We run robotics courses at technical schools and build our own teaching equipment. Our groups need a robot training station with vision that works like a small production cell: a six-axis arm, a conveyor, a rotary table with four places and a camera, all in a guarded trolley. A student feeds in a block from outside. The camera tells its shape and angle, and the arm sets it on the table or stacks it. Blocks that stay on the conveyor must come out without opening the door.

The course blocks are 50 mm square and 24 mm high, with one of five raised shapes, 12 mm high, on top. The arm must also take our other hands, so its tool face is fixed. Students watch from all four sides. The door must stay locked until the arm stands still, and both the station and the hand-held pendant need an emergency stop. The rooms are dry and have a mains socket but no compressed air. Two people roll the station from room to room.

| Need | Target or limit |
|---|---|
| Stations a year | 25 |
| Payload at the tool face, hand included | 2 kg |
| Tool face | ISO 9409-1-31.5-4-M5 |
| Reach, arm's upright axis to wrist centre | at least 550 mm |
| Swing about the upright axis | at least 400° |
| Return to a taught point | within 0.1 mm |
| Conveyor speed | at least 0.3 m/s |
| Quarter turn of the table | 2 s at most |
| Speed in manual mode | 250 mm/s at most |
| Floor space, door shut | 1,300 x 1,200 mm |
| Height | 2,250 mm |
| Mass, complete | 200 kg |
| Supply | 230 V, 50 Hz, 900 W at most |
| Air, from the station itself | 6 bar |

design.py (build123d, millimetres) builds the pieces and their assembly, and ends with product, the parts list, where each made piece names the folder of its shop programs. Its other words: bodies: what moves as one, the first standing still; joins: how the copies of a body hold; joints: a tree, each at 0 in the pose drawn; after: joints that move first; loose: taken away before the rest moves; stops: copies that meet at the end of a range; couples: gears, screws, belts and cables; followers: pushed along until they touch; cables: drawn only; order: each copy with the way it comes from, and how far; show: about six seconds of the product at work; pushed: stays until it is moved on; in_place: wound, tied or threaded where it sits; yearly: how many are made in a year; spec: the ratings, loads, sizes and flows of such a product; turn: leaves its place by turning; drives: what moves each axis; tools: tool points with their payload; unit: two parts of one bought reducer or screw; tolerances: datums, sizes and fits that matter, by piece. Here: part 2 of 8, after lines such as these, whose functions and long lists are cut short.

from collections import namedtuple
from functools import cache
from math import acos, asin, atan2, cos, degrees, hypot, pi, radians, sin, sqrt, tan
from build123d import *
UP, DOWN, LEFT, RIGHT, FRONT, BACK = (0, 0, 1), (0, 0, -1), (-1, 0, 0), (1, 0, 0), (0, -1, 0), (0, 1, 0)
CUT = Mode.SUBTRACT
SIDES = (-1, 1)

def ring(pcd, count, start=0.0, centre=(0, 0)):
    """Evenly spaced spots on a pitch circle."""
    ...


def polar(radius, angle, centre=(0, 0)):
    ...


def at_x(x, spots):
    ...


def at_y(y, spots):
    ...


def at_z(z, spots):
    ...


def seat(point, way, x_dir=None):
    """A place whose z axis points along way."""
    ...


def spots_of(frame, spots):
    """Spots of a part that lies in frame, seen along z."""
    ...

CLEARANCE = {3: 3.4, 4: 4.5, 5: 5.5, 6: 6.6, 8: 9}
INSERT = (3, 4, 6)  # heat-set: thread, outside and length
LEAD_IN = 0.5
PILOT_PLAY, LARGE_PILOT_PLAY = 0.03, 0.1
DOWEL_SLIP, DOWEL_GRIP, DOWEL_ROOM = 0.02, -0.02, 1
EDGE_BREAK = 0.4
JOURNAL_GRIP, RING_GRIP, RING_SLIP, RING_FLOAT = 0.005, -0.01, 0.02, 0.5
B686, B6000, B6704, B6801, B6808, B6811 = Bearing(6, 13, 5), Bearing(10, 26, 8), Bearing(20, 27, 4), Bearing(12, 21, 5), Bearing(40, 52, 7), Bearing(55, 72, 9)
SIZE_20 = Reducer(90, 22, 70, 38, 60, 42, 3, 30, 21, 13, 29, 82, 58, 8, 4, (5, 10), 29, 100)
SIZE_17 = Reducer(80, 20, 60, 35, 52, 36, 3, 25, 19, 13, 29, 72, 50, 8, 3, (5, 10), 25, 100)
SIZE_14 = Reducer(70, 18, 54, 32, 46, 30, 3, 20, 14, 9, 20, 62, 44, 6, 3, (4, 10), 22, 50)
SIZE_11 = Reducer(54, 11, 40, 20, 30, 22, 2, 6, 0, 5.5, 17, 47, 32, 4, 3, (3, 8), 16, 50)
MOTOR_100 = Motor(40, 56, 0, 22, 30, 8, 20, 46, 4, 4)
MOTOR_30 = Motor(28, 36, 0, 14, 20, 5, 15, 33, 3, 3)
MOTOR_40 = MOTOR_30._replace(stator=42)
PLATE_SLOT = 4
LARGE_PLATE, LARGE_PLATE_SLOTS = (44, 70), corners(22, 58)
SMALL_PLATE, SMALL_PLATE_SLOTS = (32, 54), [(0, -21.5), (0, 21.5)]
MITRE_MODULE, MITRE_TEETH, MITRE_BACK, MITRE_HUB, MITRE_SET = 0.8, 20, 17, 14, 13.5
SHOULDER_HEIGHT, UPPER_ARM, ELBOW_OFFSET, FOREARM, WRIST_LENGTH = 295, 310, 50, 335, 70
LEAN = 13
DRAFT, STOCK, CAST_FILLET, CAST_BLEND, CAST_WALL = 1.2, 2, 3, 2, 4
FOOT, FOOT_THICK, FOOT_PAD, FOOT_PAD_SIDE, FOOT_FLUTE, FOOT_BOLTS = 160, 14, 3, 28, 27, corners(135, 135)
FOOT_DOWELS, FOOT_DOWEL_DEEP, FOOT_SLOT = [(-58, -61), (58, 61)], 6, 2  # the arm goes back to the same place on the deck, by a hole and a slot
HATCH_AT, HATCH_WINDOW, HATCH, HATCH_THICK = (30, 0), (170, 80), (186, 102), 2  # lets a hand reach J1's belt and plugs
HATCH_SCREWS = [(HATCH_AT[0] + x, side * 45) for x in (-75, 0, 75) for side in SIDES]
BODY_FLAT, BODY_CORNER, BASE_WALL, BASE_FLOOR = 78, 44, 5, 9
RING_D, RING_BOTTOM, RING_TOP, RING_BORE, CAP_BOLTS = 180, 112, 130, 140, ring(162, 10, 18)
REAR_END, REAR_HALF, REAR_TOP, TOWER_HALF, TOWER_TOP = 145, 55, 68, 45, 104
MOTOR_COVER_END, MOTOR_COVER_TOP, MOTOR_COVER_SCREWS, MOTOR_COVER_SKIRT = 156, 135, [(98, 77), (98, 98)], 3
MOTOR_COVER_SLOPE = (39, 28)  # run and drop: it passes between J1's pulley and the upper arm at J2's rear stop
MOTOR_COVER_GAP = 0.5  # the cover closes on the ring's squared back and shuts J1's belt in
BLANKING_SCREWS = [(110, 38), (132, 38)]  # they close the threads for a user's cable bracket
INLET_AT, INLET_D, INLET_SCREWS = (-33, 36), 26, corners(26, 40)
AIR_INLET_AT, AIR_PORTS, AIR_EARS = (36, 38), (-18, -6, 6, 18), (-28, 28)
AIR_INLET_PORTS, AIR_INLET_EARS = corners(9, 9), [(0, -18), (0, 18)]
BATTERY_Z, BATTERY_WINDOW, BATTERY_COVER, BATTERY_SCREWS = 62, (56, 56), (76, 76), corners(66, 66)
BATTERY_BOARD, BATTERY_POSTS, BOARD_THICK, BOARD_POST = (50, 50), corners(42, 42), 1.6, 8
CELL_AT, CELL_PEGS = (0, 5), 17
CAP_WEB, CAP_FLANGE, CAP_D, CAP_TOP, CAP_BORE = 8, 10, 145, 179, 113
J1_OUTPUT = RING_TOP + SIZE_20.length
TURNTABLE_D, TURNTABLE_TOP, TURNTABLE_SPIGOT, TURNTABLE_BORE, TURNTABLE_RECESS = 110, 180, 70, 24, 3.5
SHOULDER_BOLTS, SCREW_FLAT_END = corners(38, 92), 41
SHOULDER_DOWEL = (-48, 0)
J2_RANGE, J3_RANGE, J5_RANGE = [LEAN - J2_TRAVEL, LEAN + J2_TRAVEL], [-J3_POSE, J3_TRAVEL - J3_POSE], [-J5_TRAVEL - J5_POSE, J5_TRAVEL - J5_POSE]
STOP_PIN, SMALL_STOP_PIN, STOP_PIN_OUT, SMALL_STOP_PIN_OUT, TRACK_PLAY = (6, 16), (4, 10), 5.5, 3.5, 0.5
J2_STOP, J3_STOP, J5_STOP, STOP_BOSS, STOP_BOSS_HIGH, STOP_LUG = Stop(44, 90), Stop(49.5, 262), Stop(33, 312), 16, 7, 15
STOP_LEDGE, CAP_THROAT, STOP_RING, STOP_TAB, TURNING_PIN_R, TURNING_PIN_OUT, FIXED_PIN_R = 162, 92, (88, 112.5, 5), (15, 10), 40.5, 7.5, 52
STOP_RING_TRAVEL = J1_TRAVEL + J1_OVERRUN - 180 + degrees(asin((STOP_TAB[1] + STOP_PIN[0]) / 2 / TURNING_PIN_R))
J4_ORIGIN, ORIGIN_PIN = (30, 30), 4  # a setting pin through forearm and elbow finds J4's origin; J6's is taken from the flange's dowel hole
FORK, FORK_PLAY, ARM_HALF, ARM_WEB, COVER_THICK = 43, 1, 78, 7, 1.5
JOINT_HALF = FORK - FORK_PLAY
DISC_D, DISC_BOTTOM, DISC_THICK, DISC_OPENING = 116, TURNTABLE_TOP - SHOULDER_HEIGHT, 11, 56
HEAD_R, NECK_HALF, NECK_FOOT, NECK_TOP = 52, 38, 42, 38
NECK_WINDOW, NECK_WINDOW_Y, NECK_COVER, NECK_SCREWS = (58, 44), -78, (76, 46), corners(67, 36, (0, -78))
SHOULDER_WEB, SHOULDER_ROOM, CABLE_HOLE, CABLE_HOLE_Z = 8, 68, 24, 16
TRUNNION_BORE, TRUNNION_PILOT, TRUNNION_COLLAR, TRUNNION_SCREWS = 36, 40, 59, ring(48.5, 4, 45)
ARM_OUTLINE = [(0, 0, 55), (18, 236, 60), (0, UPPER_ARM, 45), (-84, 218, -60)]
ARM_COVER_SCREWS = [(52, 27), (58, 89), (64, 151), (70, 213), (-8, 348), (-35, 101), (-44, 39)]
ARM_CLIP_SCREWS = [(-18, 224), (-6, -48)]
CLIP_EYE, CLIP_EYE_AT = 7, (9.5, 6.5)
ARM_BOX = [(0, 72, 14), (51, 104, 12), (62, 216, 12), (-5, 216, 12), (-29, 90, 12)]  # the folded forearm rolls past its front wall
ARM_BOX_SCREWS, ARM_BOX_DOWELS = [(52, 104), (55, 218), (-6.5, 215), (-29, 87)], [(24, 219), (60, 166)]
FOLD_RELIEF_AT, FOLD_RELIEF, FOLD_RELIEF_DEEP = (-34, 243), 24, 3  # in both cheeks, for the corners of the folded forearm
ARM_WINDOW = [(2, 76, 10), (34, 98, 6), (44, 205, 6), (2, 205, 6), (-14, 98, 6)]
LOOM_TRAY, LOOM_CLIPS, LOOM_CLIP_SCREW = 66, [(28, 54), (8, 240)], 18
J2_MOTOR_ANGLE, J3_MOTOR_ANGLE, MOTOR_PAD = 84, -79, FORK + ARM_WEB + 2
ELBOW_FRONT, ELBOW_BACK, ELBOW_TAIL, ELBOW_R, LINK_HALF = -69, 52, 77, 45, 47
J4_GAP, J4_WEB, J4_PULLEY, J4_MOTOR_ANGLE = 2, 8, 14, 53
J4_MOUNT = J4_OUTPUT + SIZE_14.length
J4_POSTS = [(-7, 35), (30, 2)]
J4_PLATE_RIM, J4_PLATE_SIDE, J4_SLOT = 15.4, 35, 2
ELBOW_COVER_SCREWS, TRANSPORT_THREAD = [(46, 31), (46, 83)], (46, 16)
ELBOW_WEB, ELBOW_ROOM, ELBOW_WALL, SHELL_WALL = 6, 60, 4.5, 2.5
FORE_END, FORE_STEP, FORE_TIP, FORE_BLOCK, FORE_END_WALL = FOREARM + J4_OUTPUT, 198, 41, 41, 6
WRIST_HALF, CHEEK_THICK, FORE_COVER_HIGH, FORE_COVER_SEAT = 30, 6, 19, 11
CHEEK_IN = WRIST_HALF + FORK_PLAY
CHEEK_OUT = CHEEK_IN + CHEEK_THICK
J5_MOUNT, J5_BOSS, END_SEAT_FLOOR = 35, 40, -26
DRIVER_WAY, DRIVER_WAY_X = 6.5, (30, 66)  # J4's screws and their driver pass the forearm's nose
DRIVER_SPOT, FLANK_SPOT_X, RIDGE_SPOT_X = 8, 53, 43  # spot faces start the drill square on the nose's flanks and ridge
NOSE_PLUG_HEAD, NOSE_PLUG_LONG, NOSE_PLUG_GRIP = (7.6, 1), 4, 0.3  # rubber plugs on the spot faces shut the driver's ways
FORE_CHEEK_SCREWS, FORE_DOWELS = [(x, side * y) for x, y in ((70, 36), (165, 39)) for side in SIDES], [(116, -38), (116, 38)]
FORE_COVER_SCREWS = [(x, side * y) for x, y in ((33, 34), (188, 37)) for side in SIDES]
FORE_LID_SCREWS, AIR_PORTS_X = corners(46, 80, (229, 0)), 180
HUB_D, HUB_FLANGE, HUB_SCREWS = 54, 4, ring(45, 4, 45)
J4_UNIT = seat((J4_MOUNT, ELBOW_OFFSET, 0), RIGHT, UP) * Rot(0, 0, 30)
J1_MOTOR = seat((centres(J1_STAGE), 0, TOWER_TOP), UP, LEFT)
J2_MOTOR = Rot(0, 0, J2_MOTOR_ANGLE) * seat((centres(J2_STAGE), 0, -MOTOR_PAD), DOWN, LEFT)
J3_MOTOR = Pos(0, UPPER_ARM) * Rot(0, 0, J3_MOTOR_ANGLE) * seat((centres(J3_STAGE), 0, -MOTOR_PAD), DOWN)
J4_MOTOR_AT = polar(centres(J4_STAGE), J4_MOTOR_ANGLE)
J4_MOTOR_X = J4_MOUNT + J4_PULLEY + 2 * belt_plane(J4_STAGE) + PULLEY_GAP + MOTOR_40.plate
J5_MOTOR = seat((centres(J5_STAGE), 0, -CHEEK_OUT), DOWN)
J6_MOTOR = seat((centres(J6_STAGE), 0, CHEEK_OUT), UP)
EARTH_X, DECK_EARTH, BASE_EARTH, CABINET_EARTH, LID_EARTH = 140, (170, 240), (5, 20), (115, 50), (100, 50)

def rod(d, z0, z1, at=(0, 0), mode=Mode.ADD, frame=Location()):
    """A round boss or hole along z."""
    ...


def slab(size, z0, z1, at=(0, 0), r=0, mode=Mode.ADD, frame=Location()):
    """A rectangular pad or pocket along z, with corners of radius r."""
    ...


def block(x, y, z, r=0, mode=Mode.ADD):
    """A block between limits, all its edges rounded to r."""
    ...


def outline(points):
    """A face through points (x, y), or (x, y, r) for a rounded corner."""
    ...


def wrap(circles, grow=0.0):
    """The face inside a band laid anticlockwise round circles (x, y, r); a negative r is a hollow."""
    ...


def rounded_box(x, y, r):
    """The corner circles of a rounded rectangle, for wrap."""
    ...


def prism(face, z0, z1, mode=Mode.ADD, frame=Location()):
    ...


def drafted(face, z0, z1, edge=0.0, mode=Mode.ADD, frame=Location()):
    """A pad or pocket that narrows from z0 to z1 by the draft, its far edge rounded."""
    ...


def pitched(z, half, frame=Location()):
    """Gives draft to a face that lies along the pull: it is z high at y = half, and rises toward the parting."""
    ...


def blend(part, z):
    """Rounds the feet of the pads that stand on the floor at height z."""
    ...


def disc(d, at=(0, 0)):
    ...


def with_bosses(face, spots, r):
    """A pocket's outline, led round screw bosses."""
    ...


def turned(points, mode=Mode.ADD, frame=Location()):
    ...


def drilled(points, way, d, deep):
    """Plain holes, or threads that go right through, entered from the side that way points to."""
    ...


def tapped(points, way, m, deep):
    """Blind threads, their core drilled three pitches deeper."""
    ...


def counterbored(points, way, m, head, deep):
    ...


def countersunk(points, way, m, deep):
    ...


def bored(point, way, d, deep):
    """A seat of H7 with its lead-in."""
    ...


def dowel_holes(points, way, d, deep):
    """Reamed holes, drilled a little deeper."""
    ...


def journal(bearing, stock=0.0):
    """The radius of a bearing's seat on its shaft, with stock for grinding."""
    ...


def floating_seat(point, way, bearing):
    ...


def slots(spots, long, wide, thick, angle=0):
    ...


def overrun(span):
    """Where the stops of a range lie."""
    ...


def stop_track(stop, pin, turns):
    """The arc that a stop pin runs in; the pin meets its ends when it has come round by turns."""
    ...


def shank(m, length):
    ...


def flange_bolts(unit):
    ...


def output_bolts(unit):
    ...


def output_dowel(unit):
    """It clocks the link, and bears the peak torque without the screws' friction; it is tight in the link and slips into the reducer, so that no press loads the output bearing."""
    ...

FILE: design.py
@cache
def make_mitre_gear():
    """The cone's apex is at the origin and the hub on +z."""
    r, m, toe = MITRE_MODULE * MITRE_TEETH / 2, MITRE_MODULE, 0.7
    virtual, out, heel = r * sqrt(2), Vector(1, 0, -1).normalized(), Vector(r, 0, r)

    def half_tooth(h):
        angle = acos(min(virtual * cos(radians(20)) / (virtual + h), 1))
        return (virtual + h) * ((pi * m / 2 - 0.08) / (2 * virtual) + tan(radians(20)) - radians(20) - tan(angle) + angle)

    heights = [-1.5 * m, -0.7 * m, 0, 0.5 * m, m]
    flank = [heel + out * h + Vector(0, side * half_tooth(h), 0) for side in SIDES for h in heights[::side]]
    tooth = Solid.make_loft([Wire.make_polygon([p * size for p in flank]) for size in (0.99, toe + 0.01)], ruled=True)
    root = heel - out * (1.25 * m)
    with BuildPart() as gear:
        turned([(3.01, root.Z * toe), (root.X * toe, root.Z * toe), (root.X, root.Z), (MITRE_HUB / 2, root.Z + 0.4), (MITRE_HUB / 2, MITRE_BACK - 0.5), (4, MITRE_BACK - 0.5), (4, MITRE_BACK), (3.01, MITRE_BACK)])
        with PolarLocations(0, MITRE_TEETH):
            add(tooth)
        drilled([(MITRE_HUB / 2, 0, MITRE_SET)], RIGHT, 3, MITRE_HUB / 2)
    return gear.part


def motor_seat(motor, at=(0, 0)):
    rod(motor.pilot + 0.3, 0, motor.plate, at, CUT)
    countersunk(at_z(motor.plate, ring(motor.pcd, 4, 45, at)), UP, motor.m, motor.plate)


def motor_plate(motor, size, spots):
    with BuildPart() as plate:
        slab(size, 0, motor.plate, r=3)
        motor_seat(motor)
        slots(spots, PLATE_SLOT, CLEARANCE[motor.m], motor.plate)
    return plate.part


@cache
def make_large_motor_plate():
    return motor_plate(MOTOR_100, LARGE_PLATE, LARGE_PLATE_SLOTS)


@cache
def make_small_motor_plate():
    return motor_plate(MOTOR_30, SMALL_PLATE, SMALL_PLATE_SLOTS)


@cache
def make_j4_motor_plate():
    """Its origin lies on the J4 axis."""
    (x, y), rim, side = J4_MOTOR_AT, J4_PLATE_RIM, J4_PLATE_SIDE
    with BuildPart() as plate:
        prism(outline([(side, -4, 3), (side, y + rim, 3), (-14, y + rim, 3), (-14, y + 4, 3), (x - rim, y + 2, 3), (x - rim, y - rim, 3), (x + 3, y - rim, 2), (x + 4, -4, 3)]), 0, MOTOR_40.plate)
        motor_seat(MOTOR_40, J4_MOTOR_AT)
        slots(J4_POSTS, J4_SLOT, CLEARANCE[3], MOTOR_40.plate, J4_MOTOR_ANGLE)
    return plate.part


def motor_window(motor, frame, z0, z1):
    """Lets the motor and its sockets through, with room to tension the belt."""
    slab((motor.side + 9, motor.side + 3), z0, z1, (2, 0), 4.5, CUT, frame)


# ================================================================ base

def base_plan(inset=0.0):
    flat, corner = BODY_FLAT - inset, BODY_CORNER - 0.4 * inset
    half = [(flat + 2, 0), (flat, corner, 8), (corner, flat, 8), (-corner, flat, 8), (-flat, corner, 8)]
    return outline(half + [(-p[0], -p[1], *p[2:]) for p in half])


def both_halves(face, half, edge, frame=Location()):
    """A shape that is drawn from the parting to both sides."""
    for side in SIDES:
        drafted(face, 0, side * half, edge, frame=frame)


@cache
def base_room():
    with BuildPart() as room:
        prism(base_plan(BASE_WALL), BASE_FLOOR, RING_BOTTOM + 4)
        fillet(room.faces().filter_by(Axis.Z).edges(), CAST_FILLET)
        for spot in FOOT_BOLTS:
            rod(FOOT_FLUTE + 2 * BASE_WALL, 0, RING_TOP, spot, CUT)
        rod(RING_BORE - 2 * STOCK, RING_BOTTOM, RING_TOP + 3 * STOCK)
        block((40, REAR_END - BASE_WALL), (BASE_WALL - REAR_HALF, REAR_HALF - BASE_WALL), (BASE_FLOOR, REAR_TOP - BASE_WALL - 1), CAST_FILLET)
        block((40, REAR_END - BASE_WALL), (7 - TOWER_HALF, TOWER_HALF - 7), (40, TOWER_TOP - 10), CAST_FILLET)
        block((40, RING_D / 2 + 4), (-26, 26), (TOWER_TOP + 3, RING_TOP - 9), CAST_FILLET)
        slab(BATTERY_WINDOW, 60, BODY_FLAT + 2 * STOCK, r=5, frame=seat((0, 0, BATTERY_Z), BACK))
    return room.part


@cache
def base_outside():
    side_view = Plane.XZ.location
    with BuildPart() as base:
        prism(base_plan(), FOOT_PAD + 4, RING_BOTTOM + 4)
        for spot in FOOT_BOLTS:
            rod(FOOT_FLUTE, 0, RING_BOTTOM + 4, spot, CUT)
        turned([(0, RING_BOTTOM - 4), (BODY_FLAT - 2, RING_BOTTOM - 4), (RING_D / 2, RING_BOTTOM, 2), (RING_D / 2, RING_TOP + 3 * STOCK), (0, RING_TOP + 3 * STOCK)])
        both_halves(wrap(rounded_box((50, RING_D / 2 + MOTOR_COVER_GAP), (REAR_TOP, RING_TOP + 4 * STOCK), 4)), TOWER_HALF, 0, side_view)
        pitched(RING_TOP + STOCK, RING_D / 2)
        both_halves(wrap(rounded_box((-FOOT / 2 - 1.5, FOOT / 2 + 1.5), (-STOCK - 1.5, FOOT_THICK + 2.5), 4)), FOOT / 2, 0, side_view)
        both_halves(wrap(rounded_box((50, REAR_END + STOCK + 1), (-STOCK - 1, REAR_TOP), 5)), REAR_HALF, CAST_FILLET, side_view)
        both_halves(wrap(rounded_box((50, REAR_END + STOCK + 1), (40, TOWER_TOP + STOCK + 1), 4)), TOWER_HALF, 0, side_view)
        drafted(wrap(rounded_box((-40, 40), (BATTERY_Z - 41, BATTERY_Z + 41), 6)), 4 - BODY_FLAT, -BODY_FLAT - 2 * STOCK, frame=side_view)
        flank = base.faces().filter_by(Plane.XZ).filter_by_position(Axis.Y, BODY_FLAT - 0.01, BODY_FLAT + 0.01)
        fillet([edge for face in flank for wire in face.inner_wires() for edge in wire.edges()], CAST_BLEND)
    return base.part


@cache
def base_casting():
    with BuildPart() as base:
        add(base_outside())
        add(base_room(), mode=CUT)
    return base.part


def foot_flat(x):
    """The cut that leaves a flat under a foot bolt's head, seen from the side, with y downward."""
    inner, outer = (x - 11 * x / abs(x), 1.5 * x)
    return wrap(rounded_box(sorted((inner, outer)), (-FOOT_THICK - 8, 1 - FOOT_THICK), 4.2))


def foot_slot():
    """It points at the first dowel, so that the second only clocks the base."""
    first, second = map(Vector, FOOT_DOWELS)
    half = (second - first).normalized() * FOOT_SLOT / 2
    return wrap([(end.X, end.Y, (5 + DOWEL_SLIP) / 2) for end in (second - half, second + half)])


@cache
def make_base():
    rear, battery = REAR_END, BODY_FLAT + STOCK
    with BuildPart() as base:
        add(base_casting())
        block((-200, 200), (-100, 100), (-10, 0), mode=CUT)
        block((FOOT_PAD_SIDE - FOOT / 2, FOOT / 2 - FOOT_PAD_SIDE), (-100, 100), (0, FOOT_PAD), mode=CUT)
        block((-200, 200), (FOOT_PAD_SIDE - FOOT / 2 - 4, FOOT / 2 - FOOT_PAD_SIDE + 4), (0, FOOT_PAD), mode=CUT)
        block((-200, 200), (-100, 100), (RING_TOP, RING_TOP + 10), mode=CUT)
        block((RING_D / 2 + 1, 200), (-100, 100), (TOWER_TOP, TOWER_TOP + 10), mode=CUT)
        block((rear, 200), (-100, 100), (-10, RING_TOP), mode=CUT)
        block((-100, 100), (battery, 100), (0, RING_BOTTOM - 4), mode=CUT)
        bored((0, 0, RING_TOP), UP, RING_BORE, RING_TOP - RING_BOTTOM)
        slab(HATCH_WINDOW, FOOT_PAD, BASE_FLOOR, HATCH_AT, 10, CUT)
        drilled(at_z(FOOT_PAD, HATCH_SCREWS), DOWN, 3, BASE_FLOOR - FOOT_PAD)
        dowel_holes(at_z(0, FOOT_DOWELS[:1]), DOWN, 5 + DOWEL_SLIP, FOOT_DOWEL_DEEP)
        prism(foot_slot(), 0, FOOT_DOWEL_DEEP, CUT)
        motor_window(MOTOR_100, J1_MOTOR * Pos(-2, 0), -12, 5)
        drilled(at_z(TOWER_TOP, spots_of(J1_MOTOR, LARGE_PLATE_SLOTS)), UP, 4, 11)
        tapped(at_z(RING_TOP, CAP_BOLTS), UP, 5, 10)
        drilled(at_z(FOOT_THICK + 3, FOOT_BOLTS), UP, CLEARANCE[8], FOOT_THICK + 3)
        for x, y in FOOT_BOLTS:
            prism(foot_flat(x), y - 7 * y / abs(y), 1.5 * y, CUT, seat((0, 0, 0), BACK))
        drilled(at_x(rear, [INLET_AT]), RIGHT, INLET_D, 8)
        drilled(at_x(rear, [AIR_INLET_AT]), RIGHT, 20, 8)
        drilled(at_x(rear, spots_of(Pos(*INLET_AT), INLET_SCREWS) + spots_of(Pos(*AIR_INLET_AT), AIR_INLET_EARS)), RIGHT, 3, 8)
        drilled(at_x(rear, [BASE_EARTH]), RIGHT, 4, 8)
        drilled(at_y(-REAR_HALF, BLANKING_SCREWS), FRONT, 3, 8)
        drilled(at_y(battery, spots_of(Pos(0, BATTERY_Z), BATTERY_SCREWS)), BACK, 3, 12)
        for side in SIDES:
            drilled(at_y(side * TOWER_HALF, MOTOR_COVER_SCREWS[:1]), (0, side, 0), 3, 12)
            tapped(at_y(side * TOWER_HALF, MOTOR_COVER_SCREWS[1:]), (0, side, 0), 3, 7)
    return base.part


@cache
def make_base_cap():
    flange, spigot, bore = RING_TOP + CAP_FLANGE, (RING_BORE - LARGE_PILOT_PLAY) / 2, SIZE_20.pilot / 2
    with BuildPart() as cap:
        turned([(bore, RING_TOP - CAP_WEB), (spigot - 1, RING_TOP - CAP_WEB), (spigot, RING_TOP - CAP_WEB + 1), (spigot, RING_TOP), (RING_D / 2, RING_TOP), (RING_D / 2, flange, 2),
                (CAP_D / 2 + 0.5, flange, 3), (CAP_D / 2 - 1.5, CAP_TOP - 12, 8), (DISC_D / 2 + 2, CAP_TOP), (CAP_BORE / 2, CAP_TOP), (CAP_BORE / 2, STOP_LEDGE),
                (CAP_THROAT / 2, STOP_LEDGE), (CAP_THROAT / 2, RING_TOP), (bore + LEAD_IN, RING_TOP), (bore, RING_TOP - LEAD_IN)])
        counterbored(at_z(flange + 1, CAP_BOLTS), UP, 5, 5, CAP_FLANGE + 1)
        drilled(at_z(RING_TOP, flange_bolts(SIZE_20)), UP, SIZE_20.m, CAP_WEB)
        dowel_holes([(FIXED_PIN_R, 0, STOP_LEDGE)], UP, STOP_PIN[0] + DOWEL_GRIP, STOP_PIN[1] - STOP_RING[2])
    return cap.part


@cache
def make_turntable(stock=0.0):
    top, spigot, recess = TURNTABLE_TOP + 3, (TURNTABLE_SPIGOT - LARGE_PILOT_PLAY) / 2, SIZE_20.spigot / 2 - stock
    lead_in = LEAD_IN + stock
    with BuildPart() as table:
        turned([(recess + lead_in, J1_OUTPUT), (TURNTABLE_D / 2, J1_OUTPUT), (TURNTABLE_D / 2, TURNTABLE_TOP), (spigot, TURNTABLE_TOP), (spigot, top - LEAD_IN), (spigot - LEAD_IN, top),
                (TURNTABLE_BORE / 2 + 1, top), (TURNTABLE_BORE / 2, top - 1), (TURNTABLE_BORE / 2, J1_OUTPUT + TURNTABLE_RECESS), (recess, J1_OUTPUT + TURNTABLE_RECESS), (recess, J1_OUTPUT + lead_in)])
        counterbored(at_z(top, output_bolts(SIZE_20)), UP, SIZE_20.m, 5, top - J1_OUTPUT)
        drilled(at_z(TURNTABLE_TOP, SHOULDER_BOLTS), UP, 5, TURNTABLE_TOP - J1_OUTPUT)
        dowel_holes(at_z(TURNTABLE_TOP, [SHOULDER_DOWEL]), UP, 5 + DOWEL_GRIP, 6)
        dowel_holes(at_z(J1_OUTPUT, output_dowel(SIZE_20)), DOWN, SIZE_20.dowel[0] + DOWEL_GRIP, SIZE_20.dowel[1] / 2)
        dowel_holes([(TURNING_PIN_R, 0, J1_OUTPUT)], DOWN, STOP_PIN[0] + DOWEL_GRIP, STOP_PIN[1] - TURNING_PIN_OUT)
    return table.part


@cache
def make_stop_ring():
    """It lies greased on the cap's ledge, its tab opposite the turntable's pin"""
    bore, outside, thick = STOP_RING
    half = STOP_RING_TRAVEL + degrees(asin(STOP_PIN[0] / 2 / FIXED_PIN_R))
    with BuildPart() as part:
        with BuildSketch():
            Circle(outside / 2)
            Polygon((0, 0), polar(outside, -half), polar(outside, 0), polar(outside, half), align=None, mode=CUT)
            Circle(FIXED_PIN_R - STOP_PIN[0] / 2 - TRACK_PLAY)
            Circle(bore / 2, mode=CUT)
            with Locations((-bore / 2, 0)):
                Rectangle(*STOP_TAB)
        extrude(amount=thick)
    return part.part


@cache
def make_base_hatch():
    with BuildPart() as hatch:
        slab(HATCH, 0, HATCH_THICK, HATCH_AT, 8)
        countersunk(at_z(0, HATCH_SCREWS), DOWN, 3, HATCH_THICK)
    return hatch.part


@cache
def make_j1_motor_cover():
    front, bottom, half, side_view = RING_D / 2 + 1, REAR_TOP + 0.5, TOWER_HALF + 3, Plane.XZ.location

    def profile(inset, past):
        end, top, (long, high) = MOTOR_COVER_END - inset, MOTOR_COVER_TOP - inset, MOTOR_COVER_SLOPE
        return outline([(front - past, bottom - past), (end, bottom - past), (end, top - high + 0.5 * inset, 6), (end - long + 0.7 * inset, top, 6), (front - past, top)])

    with BuildPart() as cover:
        prism(profile(0, 0), -half, half, frame=side_view)
        fillet([e for e in cover.faces().filter_by(Axis.Y).edges() if e.center().X > front + 0.1 and e.center().Z > bottom + 0.1], 2.5)
        prism(profile(SHELL_WALL, 1), -TOWER_HALF - 0.2, TOWER_HALF + 0.2, CUT, side_view)
        block((front, front + SHELL_WALL), (1 - half, half - 1), (RING_TOP + MOTOR_COVER_GAP, MOTOR_COVER_TOP - SHELL_WALL))
        skirt = rounded_box((-REAR_HALF, REAR_HALF), (FOOT_PAD, bottom + 0.5), 5)
        prism(wrap(skirt) - wrap(skirt, -MOTOR_COVER_SKIRT), REAR_END + 0.3, MOTOR_COVER_END, frame=Plane.YZ.location)
        drilled(at_y(half, MOTOR_COVER_SCREWS), BACK, CLEARANCE[3], 2 * half)
    return cover.part


def flat_cover(size, screws, at=(0, 0)):
    with BuildPart() as cover:
        slab(size, 0, COVER_THICK, at, 3)
        drilled(at_z(COVER_THICK, screws), UP, CLEARANCE[3], COVER_THICK)
    return cover.part


@cache
def make_battery_cover():
    return flat_cover(BATTERY_COVER, BATTERY_SCREWS + BATTERY_POSTS)


def bare_board(size, posts):
    with BuildPart() as board:
        slab(size, 0, BOARD_THICK)
        drilled(at_z(BOARD_THICK, posts), UP, 3.2, BOARD_THICK)
    return board.part


@cache
def make_battery_board():
    return bare_board(BATTERY_BOARD, BATTERY_POSTS + ring(CELL_PEGS, 2, centre=CELL_AT))


@cache
def make_machine_socket():
    """The multi-pole socket on the back of the base, its insert reaching through the wall."""
    with BuildPart() as part:
        slab((34, 48), 0, 4, r=3)
        slab((32, 32), 4, 22, r=4)
        rod(INLET_D - 1, -7, 0)
        drilled(at_z(4, INLET_SCREWS), UP, CLEARANCE[3], 4)
        slab((26, 26), 12, 22, r=3, mode=CUT)
        for side in SIDES:
            block((side * 16, side * 17.2), (-8, 8), (18, 22))
    return part.part


@cache
def make_machine_plug():
    with BuildPart() as part:
        slab((25.9, 25.9), 12, 22, r=3)
        slab((32, 46), 22, 66, r=5)
        rod(28, 66, 80)
        latch = [(15, 50), (19, 50), (19, 14), (17.6, 14), (16.6, 17), (16.6, 17.9), (17.4, 17.9), (17.4, 44), (15, 44)]
        for side in SIDES:
            prism(outline([(side * x, z) for x, z in latch]), -8, 8, frame=Plane.XZ.location)
    return part.part


@cache
def make_air_inlet():
    with BuildPart() as part:
        slab((24, 44), 0, 4, r=4)
        for spot in AIR_INLET_PORTS:
            rod(8, 4, 12, spot)
        drilled(at_z(12, AIR_INLET_PORTS), UP, 4, 12)
        drilled(at_z(4, AIR_INLET_EARS), UP, CLEARANCE[3], 4)
    return part.part


# ================================================================ shoulder

COLLAR_FACE = FORK - RING_FLOAT
FAR_SEAT = COLLAR_FACE - B6811.width
TRACK_FLOOR = FORK - STOP_PIN_OUT - TRACK_PLAY


def joint_recess(unit, web, room):
    """Machines the seat of a reducer's output on one side, and the far bearing's on the other."""
    face = unit.length - FORK
    rod(unit.d + 3, -JOINT_HALF, unit.thick + unit.m + 1 - FORK, mode=CUT)
    rod(unit.nose + 3, -JOINT_HALF, face, mode=CUT)
    bored((0, 0, face), DOWN, unit.spigot, web)
    rod(room, face + web, JOINT_HALF, mode=CUT)
    bored((0, 0, JOINT_HALF), UP, B6811.outside + RING_SLIP, JOINT_HALF - FAR_SEAT + RING_FLOAT)
    drilled(at_z(face + web, output_bolts(unit)), UP, CLEARANCE[unit.m], web)
    drilled(at_z(face + web, output_dowel(unit)), UP, unit.dowel[0] + DOWEL_GRIP, web)


def joint_pockets(unit, web, room):
    """The same recesses as cast."""
    face, rim = unit.length - FORK, JOINT_HALF + STOCK
    drafted(disc(unit.d), -rim, unit.thick + unit.m + 1 - FORK - STOCK, CAST_FILLET, CUT)
    drafted(disc(unit.nose), unit.thick - FORK, face - STOCK, CAST_FILLET, CUT)
    drafted(disc(room - 3), rim, face + web + STOCK, CAST_FILLET, CUT)


@cache
def shoulder_casting():
    foot, (wide, high) = DISC_BOTTOM + DISC_THICK, NECK_WINDOW
    window = wrap(rounded_box((-wide / 2, wide / 2), (NECK_WINDOW_Y - high / 2, NECK_WINDOW_Y + high / 2), 6))
    with BuildPart() as shoulder:
        both_halves(disc(2 * HEAD_R + 1), JOINT_HALF + STOCK, 4)
        both_halves(outline([(-NECK_FOOT - 1, foot - 7, 3), (NECK_FOOT + 1, foot - 7, 3), (NECK_TOP + 1, -25, 3), (-NECK_TOP - 1, -25, 3)]), NECK_HALF, 0)
        fillet([edge for edge in shoulder.edges() if edge.length > NECK_HALF / 2 and -HEAD_R - 1 < edge.center().Y < -30 and abs(edge.center().Z) > 1], CAST_BLEND)
        turned([(0, DISC_BOTTOM - 3 * STOCK), (DISC_D / 2, DISC_BOTTOM - 3 * STOCK), (DISC_D / 2, foot - 6, 2), (DISC_D / 2 - 4, foot - 2, 3), (0, foot + 2)], frame=Rot(-90, 0, 0))
        pitched(STOCK - DISC_BOTTOM, DISC_D / 2, seat((0, 0, 0), FRONT))
        joint_pockets(SIZE_20, SHOULDER_WEB, SHOULDER_ROOM)
        for side in SIDES:
            drafted(window, side * (NECK_HALF + 0.5), 0, mode=CUT)
    return shoulder.part


def screw_flat():
    """The cut that leaves a flat under two of the shoulder's screws."""
    return wrap(rounded_box((-30, 30), (DISC_BOTTOM + DISC_THICK - 3, DISC_BOTTOM + DISC_THICK + 6), 3.5))


def shoulder_track():
    return stop_track(J2_STOP, STOP_PIN, [turn - LEAN for turn in overrun(J2_RANGE)])


@cache
def make_shoulder():
    with BuildPart() as shoulder:
        add(shoulder_casting())
        for side in SIDES:
            rod(2 * HEAD_R + 2, side * JOINT_HALF, side * (JOINT_HALF + 5), mode=CUT)
            tapped(at_z(side * NECK_HALF, NECK_SCREWS), (0, 0, side), 3, 6)
            prism(screw_flat(), side * SCREW_FLAT_END, side * DISC_D, CUT)
        joint_recess(SIZE_20, SHOULDER_WEB, SHOULDER_ROOM)
        prism(shoulder_track(), TRACK_FLOOR, JOINT_HALF, CUT)
        block((-70, 70), (DISC_BOTTOM - 10, DISC_BOTTOM), (-70, 70), mode=CUT)
        bored((0, DISC_BOTTOM, 0), FRONT, TURNTABLE_SPIGOT, 3.5)
        drilled([(0, DISC_BOTTOM, 0)], FRONT, DISC_OPENING, DISC_THICK + 5)
        drilled([(0, NECK_WINDOW_Y, CABLE_HOLE_Z)], FRONT, CABLE_HOLE, 52)
        drilled(at_y(DISC_BOTTOM, SHOULDER_BOLTS), FRONT, CLEARANCE[5], DISC_THICK + 1)
        dowel_holes(at_y(DISC_BOTTOM, [SHOULDER_DOWEL]), FRONT, 5 + DOWEL_SLIP, 5)
    return shoulder.part


@cache
def make_neck_cover():
    return flat_cover(NECK_COVER, NECK_SCREWS, (0, NECK_WINDOW_Y))


@cache
def make_trunnion(stock=0.0):
    r, pilot, bore, top = journal(B6811, stock), (TRUNNION_PILOT - PILOT_PLAY) / 2, TRUNNION_BORE / 2, FORK + 5
    with BuildPart() as trunnion:
        turned([(bore + 1, FAR_SEAT), (r - LEAD_IN, FAR_SEAT), (r, FAR_SEAT + LEAD_IN), (r, COLLAR_FACE), (TRUNNION_COLLAR / 2, COLLAR_FACE), (TRUNNION_COLLAR / 2, FORK),
                (pilot, FORK), (pilot, top - LEAD_IN), (pilot - LEAD_IN, top), (bore + 1, top), (bore, top - 1), (bore, FAR_SEAT + 1)])
        drilled(at_z(FORK, TRUNNION_SCREWS), UP, 3, FORK - FAR_SEAT)
    return trunnion.part


# ================================================================ upper arm

ARM_AXES = [(0, 0), (0, UPPER_ARM)]
ARM_TRUNNION_SCREWS = [spot for axis in ARM_AXES for spot in spots_of(Pos(*axis), TRUNNION_SCREWS)]
ARM_STOPS = [polar(*stop, axis) for stop, axis in zip((J2_STOP, J3_STOP), ARM_AXES)]


def arm_tray(side, parting):
    """One cheek: a web with a rim, open to the outside."""
    rim = side * (ARM_HALF + STOCK)
    drafted(wrap(ARM_OUTLINE, 0.7), side * parting, rim)
    drafted(with_bosses(wrap(ARM_OUTLINE, 0.5 - CAST_WALL), ARM_COVER_SCREWS + ARM_CLIP_SCREWS, 4.5), rim, side * (FORK + ARM_WEB), CAST_FILLET, CUT)


def motor_pad(grow=0.0):
    """The seat of a large motor plate."""
    x, y = (side / 2 - 1 for side in LARGE_PLATE)
    return wrap(rounded_box((-x, x), (-y, y), 5), grow)


def arm_rim(side):
    block((-100, 100), (-100, 400), (side * ARM_HALF, side * (ARM_HALF + 5)), mode=CUT)
    tapped(at_z(side * ARM_HALF, ARM_COVER_SCREWS + ARM_CLIP_SCREWS), (0, 0, side), 3, 8)


@cache
def upper_arm_casting():
    parting, floor = FORK + 1, FORK + ARM_WEB
    with BuildPart() as arm:
        arm_tray(-1, parting)
        drafted(wrap(ARM_BOX), -parting, FORK + STOCK)
        room = with_bosses(wrap(ARM_BOX, -2 - CAST_WALL + 0.5) - disc(16, ARM_BOX_SCREWS[1]), ARM_BOX_SCREWS + ARM_BOX_DOWELS, 6)
        drafted(room, FORK + STOCK, 0.5 - parting, CAST_FILLET, CUT)
        for axis, unit in zip(ARM_AXES, (SIZE_20, SIZE_17)):
            drafted(disc(unit.d + 1, axis), -parting, STOCK - FORK)
        for motor in (J2_MOTOR, J3_MOTOR):
            drafted(motor_pad(), floor - MOTOR_PAD - 1, STOCK, frame=motor)
        blend(arm, -parting)
        blend(arm, -floor)
    return arm.part


@cache
def make_upper_arm():
    with BuildPart() as arm:
        add(upper_arm_casting())
        arm_rim(-1)
        block((-100, 100), (0, UPPER_ARM), (FORK, FORK + 5), mode=CUT)
        rod(FOLD_RELIEF, -FORK - FOLD_RELIEF_DEEP, -FORK, FOLD_RELIEF_AT, CUT)
        for axis, unit in zip(ARM_AXES, (SIZE_20, SIZE_17)):
            rod(unit.d + 2, -FORK, STOCK - FORK, axis, CUT)
            bored((*axis, -FORK), UP, unit.pilot, ARM_WEB + 1)
            drilled(at_z(-FORK, spots_of(Pos(*axis), flange_bolts(unit))), UP, unit.m, ARM_WEB + 3)
        for motor in (J2_MOTOR, J3_MOTOR):
            prism(motor_pad(0.5), 0, STOCK, CUT, motor)
            motor_window(MOTOR_100, motor, -12, 0)
            drilled(at_z(-MOTOR_PAD, spots_of(motor, LARGE_PLATE_SLOTS)), DOWN, 4, 10)
        tapped(at_z(FORK, ARM_BOX_SCREWS), UP, 5, 12)
        dowel_holes(at_z(FORK, ARM_BOX_DOWELS), UP, 5 + DOWEL_GRIP, 6)
    return arm.part


@cache
def arm_cheek_casting():
    with BuildPart() as cheek:
        arm_tray(1, FORK - STOCK)
        for spot in ARM_STOPS:
            drafted(disc(STOP_BOSS, spot), FORK + ARM_WEB - 1, FORK + ARM_WEB + STOP_BOSS_HIGH, 1)
        drafted(wrap(ARM_WINDOW), FORK + ARM_WEB + 0.5, FORK - STOCK, mode=CUT)
    return cheek.part

@cache
def make_arm_cheek():
    floor = FORK + ARM_WEB
    with BuildPart() as cheek:
        add(arm_cheek_casting())
        arm_rim(1)
        block((-100, 100), (-100, 400), (FORK - 5, FORK), mode=CUT)
        rod(FOLD_RELIEF, FORK, FORK + FOLD_RELIEF_DEEP, FOLD_RELIEF_AT, CUT)
        for axis in ARM_AXES:
            bored((*axis, FORK), DOWN, TRUNNION_PILOT, ARM_WEB)
        counterbored(at_z(floor + 3, ARM_TRUNNION_SCREWS), UP, 3, 4, ARM_WEB + 3)
        counterbored(at_z(floor + 3, ARM_BOX_SCREWS), UP, 5, 4, ARM_WEB + 3)
        drilled(at_z(FORK, ARM_BOX_DOWELS), DOWN, 5 + DOWEL_SLIP, ARM_WEB + 3)
        dowel_holes(at_z(FORK, ARM_STOPS), DOWN, STOP_PIN[0] + DOWEL_GRIP, STOP_PIN[1] - STOP_PIN_OUT)
        drilled(at_z(FORK, spots_of(Pos(LOOM_CLIP_SCREW, 0), LOOM_CLIPS)), DOWN, 4, ARM_WEB)
    return cheek.part


@cache
def make_arm_cover():
    with BuildPart() as cover:
        prism(wrap(ARM_OUTLINE, -0.5), 0, COVER_THICK)
        chamfer(cover.faces().filter_by(Axis.Z).edges(), EDGE_BREAK)
        drilled(at_z(COVER_THICK, ARM_COVER_SCREWS + ARM_CLIP_SCREWS), UP, CLEARANCE[3], COVER_THICK)
    return cover.part


@cache
def make_cable_clip():
    """A guide that one cable slides through, along x beside its screw."""
    with BuildPart() as clip:
        slab((20, 21), 0, 2.5, (0, 4.5), 2)
        slab((12, 11), 2.5, 12, (0, CLIP_EYE_AT[0]), 1)
        drilled([(10, *CLIP_EYE_AT)], RIGHT, CLIP_EYE, 20)
        drilled([(0, 0, 2.5)], UP, CLEARANCE[3], 2.5)
    return clip.part


@cache
def make_loom_clip():
    """It holds the loom, which runs along y, so that it twists in the joints only."""
    middle = LOOM_TRAY - FORK - ARM_WEB
    with BuildPart() as clip:
        block((-6, LOOM_CLIP_SCREW + 5), (-5, 5), (0, 2.5))
        block((-6, 6), (-5, 5), (0, middle))
        rod(23.4, -5, 5, (0, middle), frame=Plane.XZ.location)
        rod(21, -5, 5, (0, middle), CUT, Plane.XZ.location)
        drilled([(LOOM_CLIP_SCREW, 0, 2.5)], UP, CLEARANCE[4], 2.5)
    return clip.part


# ================================================================ elbow

ELBOW_TOP, ELBOW_UNDER = ELBOW_OFFSET + LINK_HALF, ELBOW_OFFSET - LINK_HALF
ELBOW_INSIDE = JOINT_HALF - ELBOW_WALL
J4_POST_FACE = J4_MOTOR_X - MOTOR_40.plate
J4_BOLTS = [(J4_UNIT * Pos(*spot)).position for spot in flange_bolts(SIZE_14)]
J4_POST_SPOTS = [(ELBOW_OFFSET + up, across) for across, up in J4_POSTS]
J3_TRACK = [-LEAN - turn for turn in overrun(J3_RANGE)]
STOP_LUGS = [polar(J3_STOP.r, J3_STOP.angle + turn + side * 9) for turn, side in zip(J3_TRACK, (1, -1))]


@cache
def elbow_room():
    along = seat((0, ELBOW_OFFSET, 0), RIGHT)
    with BuildPart() as room:
        block((J4_MOUNT + J4_WEB, ELBOW_BACK + 10), (21, ELBOW_TOP - ELBOW_WALL), (-ELBOW_INSIDE, ELBOW_INSIDE), CAST_FILLET)
        rod(ELBOW_ROOM + 10, -ELBOW_INSIDE, ELBOW_INSIDE, mode=CUT)
        rod(2 * ELBOW_R, -ELBOW_INSIDE, SIZE_17.thick + 8 - FORK, mode=CUT)
        rod(B6811.outside + 10, FAR_SEAT - 4, ELBOW_INSIDE, mode=CUT)
        for spot in J4_POST_SPOTS:
            rod(9, J4_MOUNT + J4_WEB, J4_POST_FACE + STOCK, mode=CUT, frame=seat((0, *spot), RIGHT))
        rod(9, 0, J4_WEB + 5, mode=CUT, frame=seat(J4_BOLTS[1], RIGHT))
        block((6, 44), (12, 45), (3, 27), 5)
        rod(SIZE_14.pilot - 2 * STOCK, J4_MOUNT - 4, J4_MOUNT + J4_WEB + 4, frame=along)
        turned([(0, ELBOW_FRONT - 5), (SIZE_14.d / 2 - 0.5, ELBOW_FRONT - 5), (SIZE_14.d / 2 - 0.5, J4_MOUNT - STOCK, CAST_FILLET), (0, J4_MOUNT - STOCK)], frame=along)
    return room.part


@cache
def elbow_outside():
    front, back = ELBOW_FRONT - STOCK, ELBOW_BACK + STOCK
    with BuildPart() as elbow:
        both_halves(wrap([(0, 0, ELBOW_R), (back - 7, 14, 7), (back - 7, ELBOW_TOP - 7, 7), (front + 7, ELBOW_TOP - 7, 7), (front + 7, ELBOW_UNDER + 7, 7), (-54, ELBOW_UNDER - 7, -7)], 0.8), JOINT_HALF, 5)
        for side in SIDES:
            drafted(disc(2 * ELBOW_R - 10 if side > 0 else 2 * ELBOW_R - 1), side * (JOINT_HALF - 7), side * (JOINT_HALF + STOCK))
            drafted(wrap(rounded_box((ELBOW_FRONT + 1, ELBOW_FRONT + 17), (ELBOW_OFFSET - 8, ELBOW_OFFSET + 20), 4)), side * (JOINT_HALF - 5), side * (JOINT_HALF + 3), 2)
        for spot in STOP_LUGS:
            both_halves(disc(STOP_LUG, spot), JOINT_HALF - 0.5, 1)
        joint_pockets(SIZE_17, ELBOW_WEB, ELBOW_ROOM)
    return elbow.part


@cache
def elbow_casting():
    with BuildPart() as elbow:
        add(elbow_outside())
        add(elbow_room(), mode=CUT)
    return elbow.part


def elbow_track():
    return stop_track(J3_STOP, STOP_PIN, J3_TRACK)


@cache
def make_elbow():
    with BuildPart() as elbow:
        add(elbow_casting())
        for side in SIDES:
            rod(2 * ELBOW_R + 1, side * JOINT_HALF, side * (JOINT_HALF + 5), mode=CUT)
            countersunk(at_z(side * JOINT_HALF, ELBOW_COVER_SCREWS), (0, 0, side), 3, ELBOW_WALL + 0.5)
        joint_recess(SIZE_17, ELBOW_WEB, ELBOW_ROOM)
        prism(elbow_track(), TRACK_FLOOR, JOINT_HALF, CUT)
        tapped(at_z(JOINT_HALF, [TRANSPORT_THREAD]), UP, 4, 6)
        block((ELBOW_FRONT - 10, ELBOW_FRONT), (-50, 110), (-50, 50), mode=CUT)
        block((ELBOW_BACK, ELBOW_BACK + 10), (-50, 110), (-50, 50), mode=CUT)
        drilled([(ELBOW_FRONT, ELBOW_OFFSET, 0)], LEFT, SIZE_14.d + 2, J4_MOUNT - ELBOW_FRONT)
        bored((J4_MOUNT, ELBOW_OFFSET, 0), LEFT, SIZE_14.pilot, J4_WEB + 0.5)
        drilled(J4_BOLTS[:1] + J4_BOLTS[2:5], LEFT, SIZE_14.m, J4_WEB + 2)
        tapped([J4_BOLTS[1], J4_BOLTS[5]], LEFT, SIZE_14.m, J4_WEB)
        drilled(at_x(J4_POST_FACE + STOCK, J4_POST_SPOTS), RIGHT, 11, STOCK)
        tapped(at_x(J4_POST_FACE, J4_POST_SPOTS), RIGHT, 3, 7)
        dowel_holes(at_x(ELBOW_FRONT, spots_of(Pos(ELBOW_OFFSET, 0), [J4_ORIGIN])), LEFT, ORIGIN_PIN + DOWEL_SLIP, 6)
    return elbow.part


@cache
def make_elbow_cover():
    def profile(inset, past):
        tail = ELBOW_TAIL - inset
        return outline([(ELBOW_BACK - past, 12 + 1.4 * inset), (ELBOW_BACK + 5, 14 + 1.4 * inset, 8), (tail, 36 + inset / 2, 14), (tail, 74 - inset / 2, 20), (ELBOW_BACK + 11 - inset / 2, ELBOW_TOP - inset, 10), (ELBOW_BACK - past, ELBOW_TOP - inset)])

    with BuildPart() as cover:
        prism(profile(0, 0), -JOINT_HALF, JOINT_HALF)
        fillet([e for e in cover.faces().filter_by(Axis.Z).edges() if e.center().X > ELBOW_BACK + 0.1], 5)
        prism(profile(3, 1), 3 - JOINT_HALF, JOINT_HALF - 3, CUT)
        for side in SIDES:
            for x, y in ELBOW_COVER_SCREWS:
                block((x - 4, ELBOW_BACK + 7), (y - 5, y + 5), (side * (ELBOW_INSIDE - 7), side * (ELBOW_INSIDE - 0.2)))
                block((ELBOW_BACK + 0.5, ELBOW_BACK + 7), (y - 5, y + 5), (side * (ELBOW_INSIDE - 1), side * (JOINT_HALF - 2)))
            drilled(at_z(side * ELBOW_INSIDE, ELBOW_COVER_SCREWS), (0, 0, side), INSERT[1], 7)
    return cover.part


# ================================================================ forearm

FORE_OUTLINE = [(0, 0, FORE_TIP), (FORE_STEP - 8, 8 - LINK_HALF, 8), (FORE_STEP - 8, LINK_HALF - 8, 8)]
J5_FACE, FORE_PARTING = SIZE_11.length - J5_MOUNT, -CHEEK_IN - 1
DRIVER_SPOTS = [(FLANK_SPOT_X if abs(y) > DRIVER_WAY else RIDGE_SPOT_X, y, z) for y, z in output_bolts(SIZE_14)]
J4_DOWEL = tuple((Pos(0, -ELBOW_OFFSET) * J4_UNIT * Pos(*output_dowel(SIZE_14)[0])).position)[1:]


def fore_profile(end, nose):
    """The forearm's side, from its nose to x = end."""
    return [nose, (FORE_STEP - 10, 20 - LINK_HALF, 20), (end - 4, 4 - LINK_HALF, 4), (end - 4, LINK_HALF - 4, 4), (FORE_STEP - 10, LINK_HALF - 20, 20)]


def wrist_throat(inset=0.0):
    """The room that the wrist swings in."""
    return outline([(-70, -70), (82 - inset, -70), (39 - inset, 0, 14), (82 - inset, 70), (-70, 70)])


@cache
def forearm_casting():
    end, rim = FORE_END + STOCK, FORE_BLOCK + STOCK
    sides = wrap(fore_profile(end, (0, 0, FORE_TIP)), 1)
    with BuildPart() as forearm:
        drafted(sides, FORE_PARTING, rim)
        drafted(sides, FORE_PARTING, -CHEEK_OUT - STOCK)
        drafted(wrist_throat(), rim, STOCK - CHEEK_IN, mode=CUT)
        drafted(outline([(-70, -70), (FORE_STEP - 1, -70), (FORE_STEP - 1, 70), (-70, 70)]), rim, CHEEK_IN + STOCK, mode=CUT)
        drafted(disc(SIZE_11.d + 2), -CHEEK_OUT, -J5_BOSS - STOCK)
        drafted(wrap(rounded_box((FORE_STEP + 1, FORE_END - 1), (2 - LINK_HALF, LINK_HALF - 2), 4)), -CHEEK_OUT, -FORE_BLOCK, 1.5)
        drafted(with_bosses(forearm_room(), FORE_CHEEK_SCREWS + FORE_DOWELS + FORE_LID_SCREWS, 5), rim, -CHEEK_IN, CAST_FILLET, CUT)
    return forearm.part


def fore_step():
    """What is faced on each side, in front of the rear block."""
    return wrap(rounded_box((-60, FORE_STEP), (-62, 62), 11))


def end_seat():
    """The cut that squares the end wall for the heads of J4's screws."""
    return wrap(rounded_box((FORE_END - FORE_END_WALL - 20, FORE_END - FORE_END_WALL), (-34, 34), 8.5))


def forearm_room():
    back, half = FORE_END - FORE_END_WALL - STOCK, LINK_HALF - CAST_WALL
    return wrap([(58, 0, 11), (76, 8 - half + 4, 8), (FORE_STEP - 10, 20 - half, 20), (back - 5, 5 - half, 5), (back - 5, half - 5, 5), (FORE_STEP - 10, half - 20, 20), (76, half - 12, 8)])


@cache
def make_forearm():
    with BuildPart() as forearm:
        add(forearm_casting())
        block((-60, 300), (-60, 60), (FORE_BLOCK, 60), mode=CUT)
        prism(fore_step(), CHEEK_IN, 60, CUT)
        block((FORE_END, 300), (-60, 60), (-60, 60), mode=CUT)
        prism(wrist_throat(2.5), -CHEEK_IN, 0, CUT)
        prism(fore_step() - disc(SIZE_11.d), -CHEEK_OUT, -60, CUT)
        rod(SIZE_11.d + 2, -60, -J5_BOSS, mode=CUT)
        rod(SIZE_11.d + 1, -J5_MOUNT, 0, mode=CUT)
        bored((0, 0, -J5_MOUNT), UP, SIZE_11.pilot, 10)
        drilled(at_z(-J5_MOUNT, flange_bolts(SIZE_11)), UP, SIZE_11.m, 10)
        prism(end_seat(), END_SEAT_FLOOR, FORE_BLOCK, CUT)
        bored((FORE_END, 0, 0), RIGHT, SIZE_14.spigot, FORE_END_WALL + 1)
        drilled(at_x(FORE_END, output_bolts(SIZE_14)), RIGHT, CLEARANCE[SIZE_14.m], FORE_END_WALL + 1)
        drilled(at_x(DRIVER_WAY_X[0], output_bolts(SIZE_14)), LEFT, DRIVER_WAY, DRIVER_WAY_X[1] - DRIVER_WAY_X[0])
        drilled(DRIVER_SPOTS, RIGHT, DRIVER_SPOT, FLANK_SPOT_X - DRIVER_WAY_X[0])
        drilled(at_x(FORE_END, [J4_DOWEL]), RIGHT, SIZE_14.dowel[0] + DOWEL_GRIP, FORE_END_WALL + 1)
        drilled(at_x(FORE_END, [J4_ORIGIN]), RIGHT, ORIGIN_PIN + DOWEL_SLIP, FORE_END_WALL + 4)
        motor_window(MOTOR_30, J5_MOTOR, -8, 0)
        drilled(at_z(-CHEEK_OUT, spots_of(J5_MOTOR, SMALL_PLATE_SLOTS) + FORE_COVER_SCREWS), DOWN, 3, 9)
        tapped(at_z(CHEEK_IN, FORE_CHEEK_SCREWS), UP, 4, 9)
        dowel_holes(at_z(CHEEK_IN, FORE_DOWELS), UP, 4 + DOWEL_GRIP, 5)
        tapped(at_z(FORE_BLOCK, FORE_LID_SCREWS), UP, 3, 6)
    return forearm.part


@cache
def make_nose_plug():
    (head, high), stem = NOSE_PLUG_HEAD, DRIVER_WAY + NOSE_PLUG_GRIP
    with BuildPart() as plug:
        turned([*shank(stem, NOSE_PLUG_LONG), (stem / 2, 0), (head / 2, 0), (head / 2, high, 0.5), (0, high)])
    return plug.part


WRIST_TRACK_FLOOR = WRIST_HALF + SMALL_STOP_PIN_OUT + TRACK_PLAY


def wrist_track():
    return stop_track(J5_STOP, SMALL_STOP_PIN, overrun(J5_RANGE))


@cache
def make_forearm_cheek():
    with BuildPart() as cheek:
        prism(wrap(FORE_OUTLINE, -0.3), CHEEK_IN, CHEEK_OUT)
        floating_seat((0, 0, CHEEK_IN), DOWN, B6704)
        rod(B6704.outside - 3, CHEEK_IN, CHEEK_OUT, mode=CUT)
        prism(wrist_track(), CHEEK_IN, WRIST_TRACK_FLOOR, CUT)
        motor_window(MOTOR_30, J6_MOTOR, -CHEEK_THICK, 0)
        countersunk(at_z(CHEEK_OUT, FORE_CHEEK_SCREWS), UP, 4, CHEEK_THICK)
        drilled(at_z(CHEEK_OUT, FORE_DOWELS), UP, 4 + DOWEL_SLIP, CHEEK_THICK)
        drilled(at_z(CHEEK_OUT, spots_of(J6_MOTOR, SMALL_PLATE_SLOTS) + FORE_COVER_SCREWS + [(AIR_PORTS_X, y) for y in AIR_EARS]), UP, 3, CHEEK_THICK)
        drilled(at_z(CHEEK_OUT, [(AIR_PORTS_X, y) for y in AIR_PORTS]), UP, 6.5, CHEEK_THICK)
    return cheek.part


def fore_shell(inset, z0):
    """The crowned body of a forearm cover, or of the room inside it."""
    solid = Solid.extrude(Pos(0, 0, z0) * wrap([FORE_OUTLINE[0], *[(x - 3, y * 36 / 39, 11) for x, y, _ in FORE_OUTLINE[1:]]], -0.3 - inset), (0, 0, FORE_COVER_HIGH - inset - z0))
    return solid.fillet(9 - inset, solid.faces().sort_by(Axis.Z)[-1].edges())


def forearm_cover(ports):
    with BuildPart() as cover:
        add(fore_shell(SHELL_WALL, -1))
        for spot in FORE_COVER_SCREWS:
            rod(10.5, -1, FORE_COVER_HIGH, spot, CUT)
        room = cover.part
        add(fore_shell(0, 0), mode=Mode.REPLACE)
        add(room, mode=CUT)
        counterbored(at_z(FORE_COVER_HIGH, FORE_COVER_SCREWS), UP, 3, FORE_COVER_HIGH - FORE_COVER_SEAT, FORE_COVER_HIGH)
        if ports:
            prism(Pos(AIR_PORTS_X, 0) * air_block(0.4), 12, FORE_COVER_HIGH, CUT)
    return cover.part


@cache
def make_near_forearm_cover():
    return forearm_cover(ports=True)


@cache
def make_far_forearm_cover():
    return forearm_cover(ports=False)


@cache
def make_forearm_lid():
    return flat_cover((FORE_END - FORE_STEP - 3, 2 * LINK_HALF - 3), FORE_LID_SCREWS, ((FORE_END + FORE_STEP) / 2, 0))


def air_block(grow=0.0):
    return wrap([(0, AIR_PORTS[0], 6.5), (0, AIR_PORTS[-1], 6.5)], grow)


@cache
def make_air_outlet():
    """Four push-in ports for the hand's 4 mm air lines."""
    with BuildPart() as part:
        prism(wrap([(0, AIR_EARS[0], 3.5), (0, AIR_EARS[1], 3.5)]), 0, 3)
        prism(air_block(), 0, FORE_COVER_HIGH)
        for y in AIR_PORTS:
            rod(8, FORE_COVER_HIGH, FORE_COVER_HIGH + 2, (0, y))
        drilled(at_z(FORE_COVER_HIGH + 2, [(0, y) for y in AIR_PORTS]), UP, 4, FORE_COVER_HIGH + 2)
        drilled(at_z(3, [(0, y) for y in AIR_EARS]), UP, CLEARANCE[3], 3)
    return part.part


# ================================================================ wrist and tool

HUB_SEAT = WRIST_HALF - HUB_FLANGE
HUB_END = CHEEK_IN + B6704.width
MITRE_FLOAT = 0.1  # the gear's thrust keeps the shaft on its inner bearing
